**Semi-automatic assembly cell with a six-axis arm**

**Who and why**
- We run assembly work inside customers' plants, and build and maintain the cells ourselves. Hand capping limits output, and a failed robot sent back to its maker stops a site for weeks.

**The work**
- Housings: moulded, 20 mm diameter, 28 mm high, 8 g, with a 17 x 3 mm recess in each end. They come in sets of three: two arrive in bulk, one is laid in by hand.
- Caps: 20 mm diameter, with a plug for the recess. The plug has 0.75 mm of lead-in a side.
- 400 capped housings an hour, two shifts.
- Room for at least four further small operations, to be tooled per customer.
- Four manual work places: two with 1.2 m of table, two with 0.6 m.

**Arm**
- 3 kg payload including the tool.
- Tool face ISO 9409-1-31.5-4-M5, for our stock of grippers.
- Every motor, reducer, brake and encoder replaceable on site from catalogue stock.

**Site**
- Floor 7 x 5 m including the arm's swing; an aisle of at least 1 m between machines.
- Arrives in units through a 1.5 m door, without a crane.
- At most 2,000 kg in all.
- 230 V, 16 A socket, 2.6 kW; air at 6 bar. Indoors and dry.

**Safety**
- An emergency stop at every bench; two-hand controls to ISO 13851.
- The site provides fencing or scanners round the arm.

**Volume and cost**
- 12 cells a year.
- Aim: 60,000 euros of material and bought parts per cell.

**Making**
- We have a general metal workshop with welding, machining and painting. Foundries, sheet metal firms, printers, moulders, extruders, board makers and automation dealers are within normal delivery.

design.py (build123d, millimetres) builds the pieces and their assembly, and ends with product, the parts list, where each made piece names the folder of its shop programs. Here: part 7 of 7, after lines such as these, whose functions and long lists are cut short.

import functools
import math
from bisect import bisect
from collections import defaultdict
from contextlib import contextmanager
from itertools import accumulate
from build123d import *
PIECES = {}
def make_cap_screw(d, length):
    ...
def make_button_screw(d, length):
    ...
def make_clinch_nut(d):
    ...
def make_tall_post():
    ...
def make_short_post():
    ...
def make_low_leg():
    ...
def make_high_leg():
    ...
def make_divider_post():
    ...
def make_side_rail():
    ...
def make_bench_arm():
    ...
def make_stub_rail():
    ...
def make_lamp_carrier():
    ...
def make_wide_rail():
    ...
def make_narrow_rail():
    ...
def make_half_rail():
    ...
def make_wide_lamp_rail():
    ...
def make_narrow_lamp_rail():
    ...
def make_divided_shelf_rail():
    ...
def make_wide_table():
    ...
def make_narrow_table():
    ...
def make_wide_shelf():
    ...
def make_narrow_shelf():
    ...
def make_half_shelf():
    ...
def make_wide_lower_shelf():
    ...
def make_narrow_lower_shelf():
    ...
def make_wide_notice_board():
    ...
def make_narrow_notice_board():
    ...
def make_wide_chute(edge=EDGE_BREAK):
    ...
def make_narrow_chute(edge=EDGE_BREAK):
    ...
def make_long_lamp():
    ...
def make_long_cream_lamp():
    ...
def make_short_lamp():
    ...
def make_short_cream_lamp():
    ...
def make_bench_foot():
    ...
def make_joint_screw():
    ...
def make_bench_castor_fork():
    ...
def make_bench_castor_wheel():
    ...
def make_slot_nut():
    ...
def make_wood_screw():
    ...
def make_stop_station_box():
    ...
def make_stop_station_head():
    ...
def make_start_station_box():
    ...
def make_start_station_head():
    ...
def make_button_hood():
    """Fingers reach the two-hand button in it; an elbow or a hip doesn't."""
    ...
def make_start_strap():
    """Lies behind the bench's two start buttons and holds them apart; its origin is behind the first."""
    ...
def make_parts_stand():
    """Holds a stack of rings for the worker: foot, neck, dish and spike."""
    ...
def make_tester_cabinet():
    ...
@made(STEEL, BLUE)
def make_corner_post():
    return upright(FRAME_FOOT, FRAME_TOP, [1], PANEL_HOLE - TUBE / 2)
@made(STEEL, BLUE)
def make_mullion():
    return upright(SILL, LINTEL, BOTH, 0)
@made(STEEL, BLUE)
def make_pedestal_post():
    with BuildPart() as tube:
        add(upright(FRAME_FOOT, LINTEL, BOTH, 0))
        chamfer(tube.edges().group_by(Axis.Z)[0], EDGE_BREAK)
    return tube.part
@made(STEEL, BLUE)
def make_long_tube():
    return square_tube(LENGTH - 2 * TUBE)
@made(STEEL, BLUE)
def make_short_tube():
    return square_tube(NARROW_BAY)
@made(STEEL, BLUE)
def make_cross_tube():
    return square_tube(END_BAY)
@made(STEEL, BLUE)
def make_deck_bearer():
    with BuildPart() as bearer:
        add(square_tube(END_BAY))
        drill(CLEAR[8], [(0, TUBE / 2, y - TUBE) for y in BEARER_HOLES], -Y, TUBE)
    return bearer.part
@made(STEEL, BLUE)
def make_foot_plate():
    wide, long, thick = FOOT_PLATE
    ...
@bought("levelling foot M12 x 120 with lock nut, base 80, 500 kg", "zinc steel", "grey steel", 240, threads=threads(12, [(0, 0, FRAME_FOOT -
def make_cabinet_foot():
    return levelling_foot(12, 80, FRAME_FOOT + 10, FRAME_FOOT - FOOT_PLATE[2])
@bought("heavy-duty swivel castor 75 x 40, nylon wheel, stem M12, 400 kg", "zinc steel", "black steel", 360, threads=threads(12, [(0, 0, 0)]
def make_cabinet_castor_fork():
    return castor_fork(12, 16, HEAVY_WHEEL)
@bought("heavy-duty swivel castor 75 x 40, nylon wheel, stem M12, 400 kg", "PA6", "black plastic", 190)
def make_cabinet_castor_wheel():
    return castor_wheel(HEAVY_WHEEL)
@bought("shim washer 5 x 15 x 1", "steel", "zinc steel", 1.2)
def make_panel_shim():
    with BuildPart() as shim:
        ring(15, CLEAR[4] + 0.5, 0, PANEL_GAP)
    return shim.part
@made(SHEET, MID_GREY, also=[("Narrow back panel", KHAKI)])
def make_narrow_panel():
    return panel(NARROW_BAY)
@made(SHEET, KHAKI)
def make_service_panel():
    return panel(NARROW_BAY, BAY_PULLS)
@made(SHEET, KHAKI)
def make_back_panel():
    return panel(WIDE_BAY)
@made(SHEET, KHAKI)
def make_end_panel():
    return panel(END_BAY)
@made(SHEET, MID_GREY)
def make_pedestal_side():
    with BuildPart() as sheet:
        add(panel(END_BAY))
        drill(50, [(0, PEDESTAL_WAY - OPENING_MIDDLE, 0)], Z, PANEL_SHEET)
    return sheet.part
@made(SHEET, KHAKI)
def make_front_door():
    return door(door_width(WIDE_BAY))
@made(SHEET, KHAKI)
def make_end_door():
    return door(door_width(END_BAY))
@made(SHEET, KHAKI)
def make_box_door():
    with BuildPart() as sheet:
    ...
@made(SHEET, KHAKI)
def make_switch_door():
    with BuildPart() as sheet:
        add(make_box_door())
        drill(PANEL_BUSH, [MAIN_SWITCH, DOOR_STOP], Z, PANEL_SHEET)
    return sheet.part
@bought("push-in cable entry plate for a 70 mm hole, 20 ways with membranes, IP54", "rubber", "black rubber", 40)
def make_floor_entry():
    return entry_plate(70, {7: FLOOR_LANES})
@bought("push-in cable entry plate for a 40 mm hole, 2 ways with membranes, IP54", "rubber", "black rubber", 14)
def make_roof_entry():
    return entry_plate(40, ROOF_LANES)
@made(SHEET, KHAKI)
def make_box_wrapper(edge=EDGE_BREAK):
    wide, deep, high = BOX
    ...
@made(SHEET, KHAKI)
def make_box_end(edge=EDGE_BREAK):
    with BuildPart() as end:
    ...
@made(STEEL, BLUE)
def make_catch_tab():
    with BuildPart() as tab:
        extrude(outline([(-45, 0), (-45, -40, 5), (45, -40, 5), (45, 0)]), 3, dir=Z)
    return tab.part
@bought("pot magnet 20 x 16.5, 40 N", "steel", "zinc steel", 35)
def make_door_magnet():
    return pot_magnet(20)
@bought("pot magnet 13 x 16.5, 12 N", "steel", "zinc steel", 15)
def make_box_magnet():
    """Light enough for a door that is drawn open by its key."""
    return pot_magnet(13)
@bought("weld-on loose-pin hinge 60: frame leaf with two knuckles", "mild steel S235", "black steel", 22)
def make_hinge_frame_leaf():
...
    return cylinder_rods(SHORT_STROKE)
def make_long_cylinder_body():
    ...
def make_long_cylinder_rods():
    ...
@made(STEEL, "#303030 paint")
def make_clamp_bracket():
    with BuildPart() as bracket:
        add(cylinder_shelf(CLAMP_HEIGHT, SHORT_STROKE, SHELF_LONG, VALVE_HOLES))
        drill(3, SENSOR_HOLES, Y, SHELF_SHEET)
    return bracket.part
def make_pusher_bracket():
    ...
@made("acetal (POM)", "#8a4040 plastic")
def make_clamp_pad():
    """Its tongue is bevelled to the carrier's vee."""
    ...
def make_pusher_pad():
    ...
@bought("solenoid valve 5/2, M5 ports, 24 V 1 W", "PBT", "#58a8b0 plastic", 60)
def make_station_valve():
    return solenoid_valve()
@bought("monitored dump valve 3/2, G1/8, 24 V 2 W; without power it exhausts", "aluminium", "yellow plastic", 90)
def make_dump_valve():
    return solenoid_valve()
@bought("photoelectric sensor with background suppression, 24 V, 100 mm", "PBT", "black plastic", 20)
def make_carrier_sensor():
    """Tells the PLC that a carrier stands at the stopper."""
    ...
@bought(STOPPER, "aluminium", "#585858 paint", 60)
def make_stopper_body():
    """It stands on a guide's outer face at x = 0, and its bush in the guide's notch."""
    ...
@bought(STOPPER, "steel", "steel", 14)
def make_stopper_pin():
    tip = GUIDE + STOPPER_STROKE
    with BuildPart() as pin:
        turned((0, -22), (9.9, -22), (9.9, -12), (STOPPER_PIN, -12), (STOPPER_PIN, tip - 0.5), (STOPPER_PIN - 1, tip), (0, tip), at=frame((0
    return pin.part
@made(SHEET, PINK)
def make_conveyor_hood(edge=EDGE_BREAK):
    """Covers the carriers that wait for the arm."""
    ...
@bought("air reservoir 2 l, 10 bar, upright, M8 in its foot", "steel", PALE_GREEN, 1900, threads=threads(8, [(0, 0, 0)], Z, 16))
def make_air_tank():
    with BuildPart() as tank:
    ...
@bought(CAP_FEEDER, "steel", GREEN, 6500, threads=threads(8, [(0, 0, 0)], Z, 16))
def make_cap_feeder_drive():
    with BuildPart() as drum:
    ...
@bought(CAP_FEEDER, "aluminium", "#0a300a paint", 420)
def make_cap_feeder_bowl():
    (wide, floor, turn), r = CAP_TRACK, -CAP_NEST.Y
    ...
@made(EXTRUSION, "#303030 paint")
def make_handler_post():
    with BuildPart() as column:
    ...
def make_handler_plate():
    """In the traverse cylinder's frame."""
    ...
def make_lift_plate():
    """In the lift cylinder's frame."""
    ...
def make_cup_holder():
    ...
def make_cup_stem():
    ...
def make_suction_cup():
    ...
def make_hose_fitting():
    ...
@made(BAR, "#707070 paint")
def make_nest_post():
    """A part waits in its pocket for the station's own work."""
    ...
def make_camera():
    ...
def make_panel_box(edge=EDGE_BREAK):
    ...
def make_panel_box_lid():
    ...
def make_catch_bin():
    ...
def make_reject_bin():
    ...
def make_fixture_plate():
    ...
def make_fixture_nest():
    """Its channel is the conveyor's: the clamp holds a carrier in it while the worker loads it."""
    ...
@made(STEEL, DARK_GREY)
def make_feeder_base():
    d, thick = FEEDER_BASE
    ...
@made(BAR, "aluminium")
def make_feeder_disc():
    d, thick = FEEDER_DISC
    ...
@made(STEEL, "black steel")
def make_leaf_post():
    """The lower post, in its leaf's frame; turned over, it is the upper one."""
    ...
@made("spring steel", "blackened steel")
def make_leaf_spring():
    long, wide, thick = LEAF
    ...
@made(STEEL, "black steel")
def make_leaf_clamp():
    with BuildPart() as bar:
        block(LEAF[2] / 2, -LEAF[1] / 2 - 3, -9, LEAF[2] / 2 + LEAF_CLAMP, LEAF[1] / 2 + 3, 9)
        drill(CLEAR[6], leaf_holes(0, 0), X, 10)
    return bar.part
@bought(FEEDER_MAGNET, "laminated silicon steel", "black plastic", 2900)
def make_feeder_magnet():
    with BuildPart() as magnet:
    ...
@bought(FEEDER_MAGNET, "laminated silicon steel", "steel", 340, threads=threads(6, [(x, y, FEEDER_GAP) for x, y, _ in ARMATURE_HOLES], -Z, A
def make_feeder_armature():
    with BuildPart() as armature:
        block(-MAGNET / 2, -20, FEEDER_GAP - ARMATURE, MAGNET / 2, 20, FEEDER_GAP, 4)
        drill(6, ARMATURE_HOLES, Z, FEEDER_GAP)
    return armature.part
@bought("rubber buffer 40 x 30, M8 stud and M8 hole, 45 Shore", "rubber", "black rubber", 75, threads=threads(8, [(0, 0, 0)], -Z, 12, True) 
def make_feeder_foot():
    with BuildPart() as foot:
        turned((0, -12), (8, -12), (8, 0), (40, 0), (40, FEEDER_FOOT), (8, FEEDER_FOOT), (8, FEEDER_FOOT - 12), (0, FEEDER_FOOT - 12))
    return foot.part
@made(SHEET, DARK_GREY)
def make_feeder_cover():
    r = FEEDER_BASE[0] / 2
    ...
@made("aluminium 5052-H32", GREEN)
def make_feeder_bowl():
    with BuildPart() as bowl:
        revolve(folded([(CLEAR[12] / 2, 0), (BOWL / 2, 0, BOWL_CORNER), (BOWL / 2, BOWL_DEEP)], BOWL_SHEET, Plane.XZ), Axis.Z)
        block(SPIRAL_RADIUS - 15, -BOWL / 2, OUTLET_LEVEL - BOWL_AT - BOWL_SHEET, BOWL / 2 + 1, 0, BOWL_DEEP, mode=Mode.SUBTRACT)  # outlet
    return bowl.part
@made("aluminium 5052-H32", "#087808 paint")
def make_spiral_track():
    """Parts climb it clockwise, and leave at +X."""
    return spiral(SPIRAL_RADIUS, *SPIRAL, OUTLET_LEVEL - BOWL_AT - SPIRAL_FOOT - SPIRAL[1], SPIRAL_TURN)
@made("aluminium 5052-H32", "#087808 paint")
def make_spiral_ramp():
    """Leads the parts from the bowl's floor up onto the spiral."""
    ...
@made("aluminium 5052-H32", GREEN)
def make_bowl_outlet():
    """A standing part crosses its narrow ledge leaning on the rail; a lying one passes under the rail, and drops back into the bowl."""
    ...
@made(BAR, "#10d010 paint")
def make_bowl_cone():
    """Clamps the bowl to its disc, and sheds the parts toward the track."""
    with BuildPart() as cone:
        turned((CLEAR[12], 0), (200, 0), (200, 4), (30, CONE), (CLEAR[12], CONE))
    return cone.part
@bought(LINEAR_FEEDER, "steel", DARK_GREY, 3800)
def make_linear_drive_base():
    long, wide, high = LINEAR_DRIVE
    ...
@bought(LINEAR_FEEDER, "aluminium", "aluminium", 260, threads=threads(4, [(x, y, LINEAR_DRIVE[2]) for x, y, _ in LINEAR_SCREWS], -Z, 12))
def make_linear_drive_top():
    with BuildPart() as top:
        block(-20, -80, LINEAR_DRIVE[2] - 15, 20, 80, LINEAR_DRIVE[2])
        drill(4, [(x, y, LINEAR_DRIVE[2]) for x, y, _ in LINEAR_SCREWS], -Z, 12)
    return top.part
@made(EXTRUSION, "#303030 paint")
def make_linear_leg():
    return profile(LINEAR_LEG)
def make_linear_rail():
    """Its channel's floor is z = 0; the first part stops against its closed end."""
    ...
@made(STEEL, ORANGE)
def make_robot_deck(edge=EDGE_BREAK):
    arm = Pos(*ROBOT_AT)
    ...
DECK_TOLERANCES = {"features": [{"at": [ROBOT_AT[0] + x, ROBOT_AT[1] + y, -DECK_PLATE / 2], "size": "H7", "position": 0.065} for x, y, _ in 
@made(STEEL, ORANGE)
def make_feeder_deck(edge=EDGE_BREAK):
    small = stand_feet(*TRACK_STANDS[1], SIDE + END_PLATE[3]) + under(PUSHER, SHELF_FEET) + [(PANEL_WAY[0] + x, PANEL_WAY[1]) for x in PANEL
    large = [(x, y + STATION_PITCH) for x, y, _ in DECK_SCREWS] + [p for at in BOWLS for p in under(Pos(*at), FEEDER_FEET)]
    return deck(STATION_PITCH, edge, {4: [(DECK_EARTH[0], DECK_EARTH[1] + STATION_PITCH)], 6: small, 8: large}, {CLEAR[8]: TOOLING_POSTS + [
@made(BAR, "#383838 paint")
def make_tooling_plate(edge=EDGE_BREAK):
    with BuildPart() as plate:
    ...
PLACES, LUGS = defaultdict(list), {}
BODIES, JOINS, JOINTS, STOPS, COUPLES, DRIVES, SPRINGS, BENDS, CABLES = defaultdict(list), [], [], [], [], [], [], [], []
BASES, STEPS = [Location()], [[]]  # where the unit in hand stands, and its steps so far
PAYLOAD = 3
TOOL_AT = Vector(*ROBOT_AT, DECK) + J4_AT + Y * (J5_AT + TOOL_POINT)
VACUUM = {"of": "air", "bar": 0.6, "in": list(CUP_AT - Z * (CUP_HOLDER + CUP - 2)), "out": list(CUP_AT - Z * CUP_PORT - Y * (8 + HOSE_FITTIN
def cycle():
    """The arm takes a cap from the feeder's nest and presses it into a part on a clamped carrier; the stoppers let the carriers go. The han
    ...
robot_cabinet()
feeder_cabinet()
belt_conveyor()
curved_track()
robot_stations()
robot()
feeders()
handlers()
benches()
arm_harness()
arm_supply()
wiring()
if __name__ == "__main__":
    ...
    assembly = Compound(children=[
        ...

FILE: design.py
        *[at * make_linear_rail() for at in PLACES["Linear rail"]],  # Linear rail
        *[at * make_cap_screw(4, 14) for at in PLACES["Cap screw M4x14"]],  # Cap screw M4x14
        *[at * make_rear_rail_guide() for at in PLACES["Rear rail guide"]],  # Rear rail guide
        *[at * make_rail_beam() for at in PLACES["Rail beam"]],  # Rail beam
        *[at * make_front_rail_guide() for at in PLACES["Front rail guide"]],  # Front rail guide
        *[at * make_button_screw(6, 60) for at in PLACES["Button screw M6x60"]],  # Button screw M6x60
        *[at * make_gap_sensor() for at in PLACES["Gap sensor"]],  # Gap sensor
        *[at * make_detent_body() for at in PLACES["Detent body"]],  # Detent body
        *[at * make_detent_pin() for at in PLACES["Detent pin"]],  # Detent pin
        *[at * make_pusher_bracket() for at in PLACES["Pusher bracket"]],  # Pusher bracket
        *[at * make_long_cylinder_body() for at in PLACES["Long cylinder body"]],  # Long cylinder body
        *[at * make_long_cylinder_rods() for at in PLACES["Long cylinder rods"]],  # Long cylinder rods
        *[at * make_pusher_pad() for at in PLACES["Pusher pad"]],  # Pusher pad
        *[at * make_camera() for at in PLACES["Camera"]],  # Camera
        *[at * make_handler_plate() for at in PLACES["Handler plate"]],  # Handler plate
        *[at * make_lift_plate() for at in PLACES["Lift plate"]],  # Lift plate
        *[at * make_cap_screw(4, 28) for at in PLACES["Cap screw M4x28"]],  # Cap screw M4x28
        *[at * make_cup_holder() for at in PLACES["Cup holder"]],  # Cup holder
        *[at * make_button_screw(4, 25) for at in PLACES["Button screw M4x25"]],  # Button screw M4x25
        *[at * make_cup_stem() for at in PLACES["Cup stem"]],  # Cup stem
        *[at * make_suction_cup() for at in PLACES["Suction cup"]],  # Suction cup
        *[at * make_hose_fitting() for at in PLACES["Hose fitting"]],  # Hose fitting
        *[at * make_panel_box() for at in PLACES["Panel box"]],  # Panel box
        *[at * make_reset_button_head() for at in PLACES["Reset button head"]],  # Reset button head
        *[at * make_reset_button_contacts() for at in PLACES["Reset button contacts"]],  # Reset button contacts
        *[at * make_panel_box_lid() for at in PLACES["Panel box lid"]],  # Panel box lid
        *[at * make_clinch_nut(4) for at in PLACES["Clinch nut M4"]],  # Clinch nut M4
        *[at * make_tall_post() for at in PLACES["Tall post"]],  # Tall post
        *[at * make_side_rail() for at in PLACES["Side rail"]],  # Side rail
        *[at * make_short_post() for at in PLACES["Short post"]],  # Short post
        *[at * make_joint_screw() for at in PLACES["Joint screw"]],  # Joint screw
        *[at * make_bench_arm() for at in PLACES["Bench arm"]],  # Bench arm
        *[at * make_stub_rail() for at in PLACES["Stub rail"]],  # Stub rail
        *[at * make_low_leg() for at in PLACES["Low leg"]],  # Low leg
        *[at * make_bench_foot() for at in PLACES["Bench foot"]],  # Bench foot
        *[at * make_slot_nut() for at in PLACES["Slot nut"]],  # Slot nut
        *[at * make_wide_rail() for at in PLACES["Wide rail"]],  # Wide rail
        *[at * make_wide_rail() for at in PLACES["Wide foot rail"]],  # Wide foot rail
        *[at * make_bench_castor_fork() for at in PLACES["Bench castor fork"]],  # Bench castor fork
        *[at * make_bench_castor_wheel() for at in PLACES["Bench castor wheel"]],  # Bench castor wheel
        *[at * make_wide_chute() for at in PLACES["Wide chute"]],  # Wide chute
        *[at * make_button_screw(8, 12) for at in PLACES["Button screw M8x12"]],  # Button screw M8x12
        *[at * make_wide_lower_shelf() for at in PLACES["Wide lower shelf"]],  # Wide lower shelf
        *[at * make_wood_screw() for at in PLACES["Wood screw"]],  # Wood screw
        *[at * make_tester_cabinet() for at in PLACES["Tester cabinet"]],  # Tester cabinet
        *[at * make_button_screw(8, 14) for at in PLACES["Button screw M8x14"]],  # Button screw M8x14
        *[at * make_wide_shelf() for at in PLACES["Wide grey shelf"]],  # Wide grey shelf
        *[at * make_wide_table() for at in PLACES["Wide grey table"]],  # Wide grey table
        *[at * make_stop_station_box() for at in PLACES["Stop station box"]],  # Stop station box
        *[at * make_stop_station_head() for at in PLACES["Stop station head"]],  # Stop station head
        *[at * make_wide_notice_board() for at in PLACES["Wide notice board"]],  # Wide notice board
        *[at * make_wide_lamp_rail() for at in PLACES["Wide lamp rail"]],  # Wide lamp rail
        *[at * make_lamp_carrier() for at in PLACES["Lamp carrier"]],  # Lamp carrier
        *[at * make_long_lamp() for at in PLACES["Long lamp"]],  # Long lamp
        *[at * make_button_screw(8, 50) for at in PLACES["Button screw M8x50"]],  # Button screw M8x50
        *[at * make_parts_stand() for at in PLACES["Parts stand"]],  # Parts stand
        *[at * make_catch_bin() for at in PLACES["Catch bin"]],  # Catch bin
        *[at * make_reject_bin() for at in PLACES["Reject bin"]],  # Reject bin
        *[at * make_high_leg() for at in PLACES["High leg"]],  # High leg
        *[at * make_narrow_rail() for at in PLACES["Narrow rail"]],  # Narrow rail
        *[at * make_narrow_rail() for at in PLACES["Narrow foot rail"]],  # Narrow foot rail
        *[at * make_narrow_chute() for at in PLACES["Narrow grey chute"]],  # Narrow grey chute
        *[at * make_narrow_lower_shelf() for at in PLACES["Narrow grey lower shelf"]],  # Narrow grey lower shelf
        *[at * make_narrow_lamp_rail() for at in PLACES["Narrow lamp rail"]],  # Narrow lamp rail
        *[at * make_divider_post() for at in PLACES["Divider post"]],  # Divider post
        *[at * make_half_rail() for at in PLACES["Half rail"]],  # Half rail
        *[at * make_divided_shelf_rail() for at in PLACES["Divided shelf rail"]],  # Divided shelf rail
        *[at * make_half_shelf() for at in PLACES["Half shelf"]],  # Half shelf
        *[at * make_narrow_table() for at in PLACES["Narrow grey table"]],  # Narrow grey table
        *[at * make_start_station_box() for at in PLACES["Start station box"]],  # Start station box
        *[at * make_start_station_head() for at in PLACES["Start station head"]],  # Start station head
        *[at * make_button_hood() for at in PLACES["Button hood"]],  # Button hood
        *[at * make_start_strap() for at in PLACES["Start strap"]],  # Start strap
        *[at * make_narrow_notice_board() for at in PLACES["Narrow grey notice board"]],  # Narrow grey notice board
        *[at * make_short_lamp() for at in PLACES["Short lamp"]],  # Short lamp
        *[at * make_fixture_plate() for at in PLACES["Fixture plate"]],  # Fixture plate
        *[at * make_fixture_nest() for at in PLACES["Fixture nest"]],  # Fixture nest
        *[at * make_button_screw(8, 16) for at in PLACES["Button screw M8x16"]],  # Button screw M8x16
        *[at * make_wide_chute() for at in PLACES["Wide cream chute"]],  # Wide cream chute
        *[at * make_wide_shelf() for at in PLACES["Wide shelf"]],  # Wide shelf
        *[at * make_wide_table() for at in PLACES["Wide table"]],  # Wide table
        *[at * make_long_cream_lamp() for at in PLACES["Long cream lamp"]],  # Long cream lamp
        *[at * make_narrow_chute() for at in PLACES["Narrow chute"]],  # Narrow chute
        *[at * make_narrow_lower_shelf() for at in PLACES["Narrow lower shelf"]],  # Narrow lower shelf
        *[at * make_narrow_shelf() for at in PLACES["Narrow shelf"]],  # Narrow shelf
        *[at * make_narrow_table() for at in PLACES["Narrow table"]],  # Narrow table
        *[at * make_narrow_notice_board() for at in PLACES["Narrow notice board"]],  # Narrow notice board
        *[at * make_short_cream_lamp() for at in PLACES["Short cream lamp"]],  # Short cream lamp
    ])
    product = {
        "name": "Semi-automatic assembly cell with a six-axis arm",
        "yearly": 12,
        "pieces": PIECES,
        "bodies": {"frame": [], **BODIES},
        "joins": JOINS,
        "joints": JOINTS,
        "stops": STOPS,
        "couples": COUPLES,
        "drives": DRIVES,
        "tools": [{"on": "Gripper body-1", "at": list(TOOL_AT), "payload_kg": PAYLOAD}],
        "springs": SPRINGS,
        "bends": BENDS,
        "cables": CABLES,
        "tolerances": {"Robot deck": DECK_TOLERANCES},
        "order": STEPS[0],
        "show": cycle(),
        "spec": {"grams": 1700000, "volts": 230, "watts": 2600, "flows": [VACUUM]},
    }
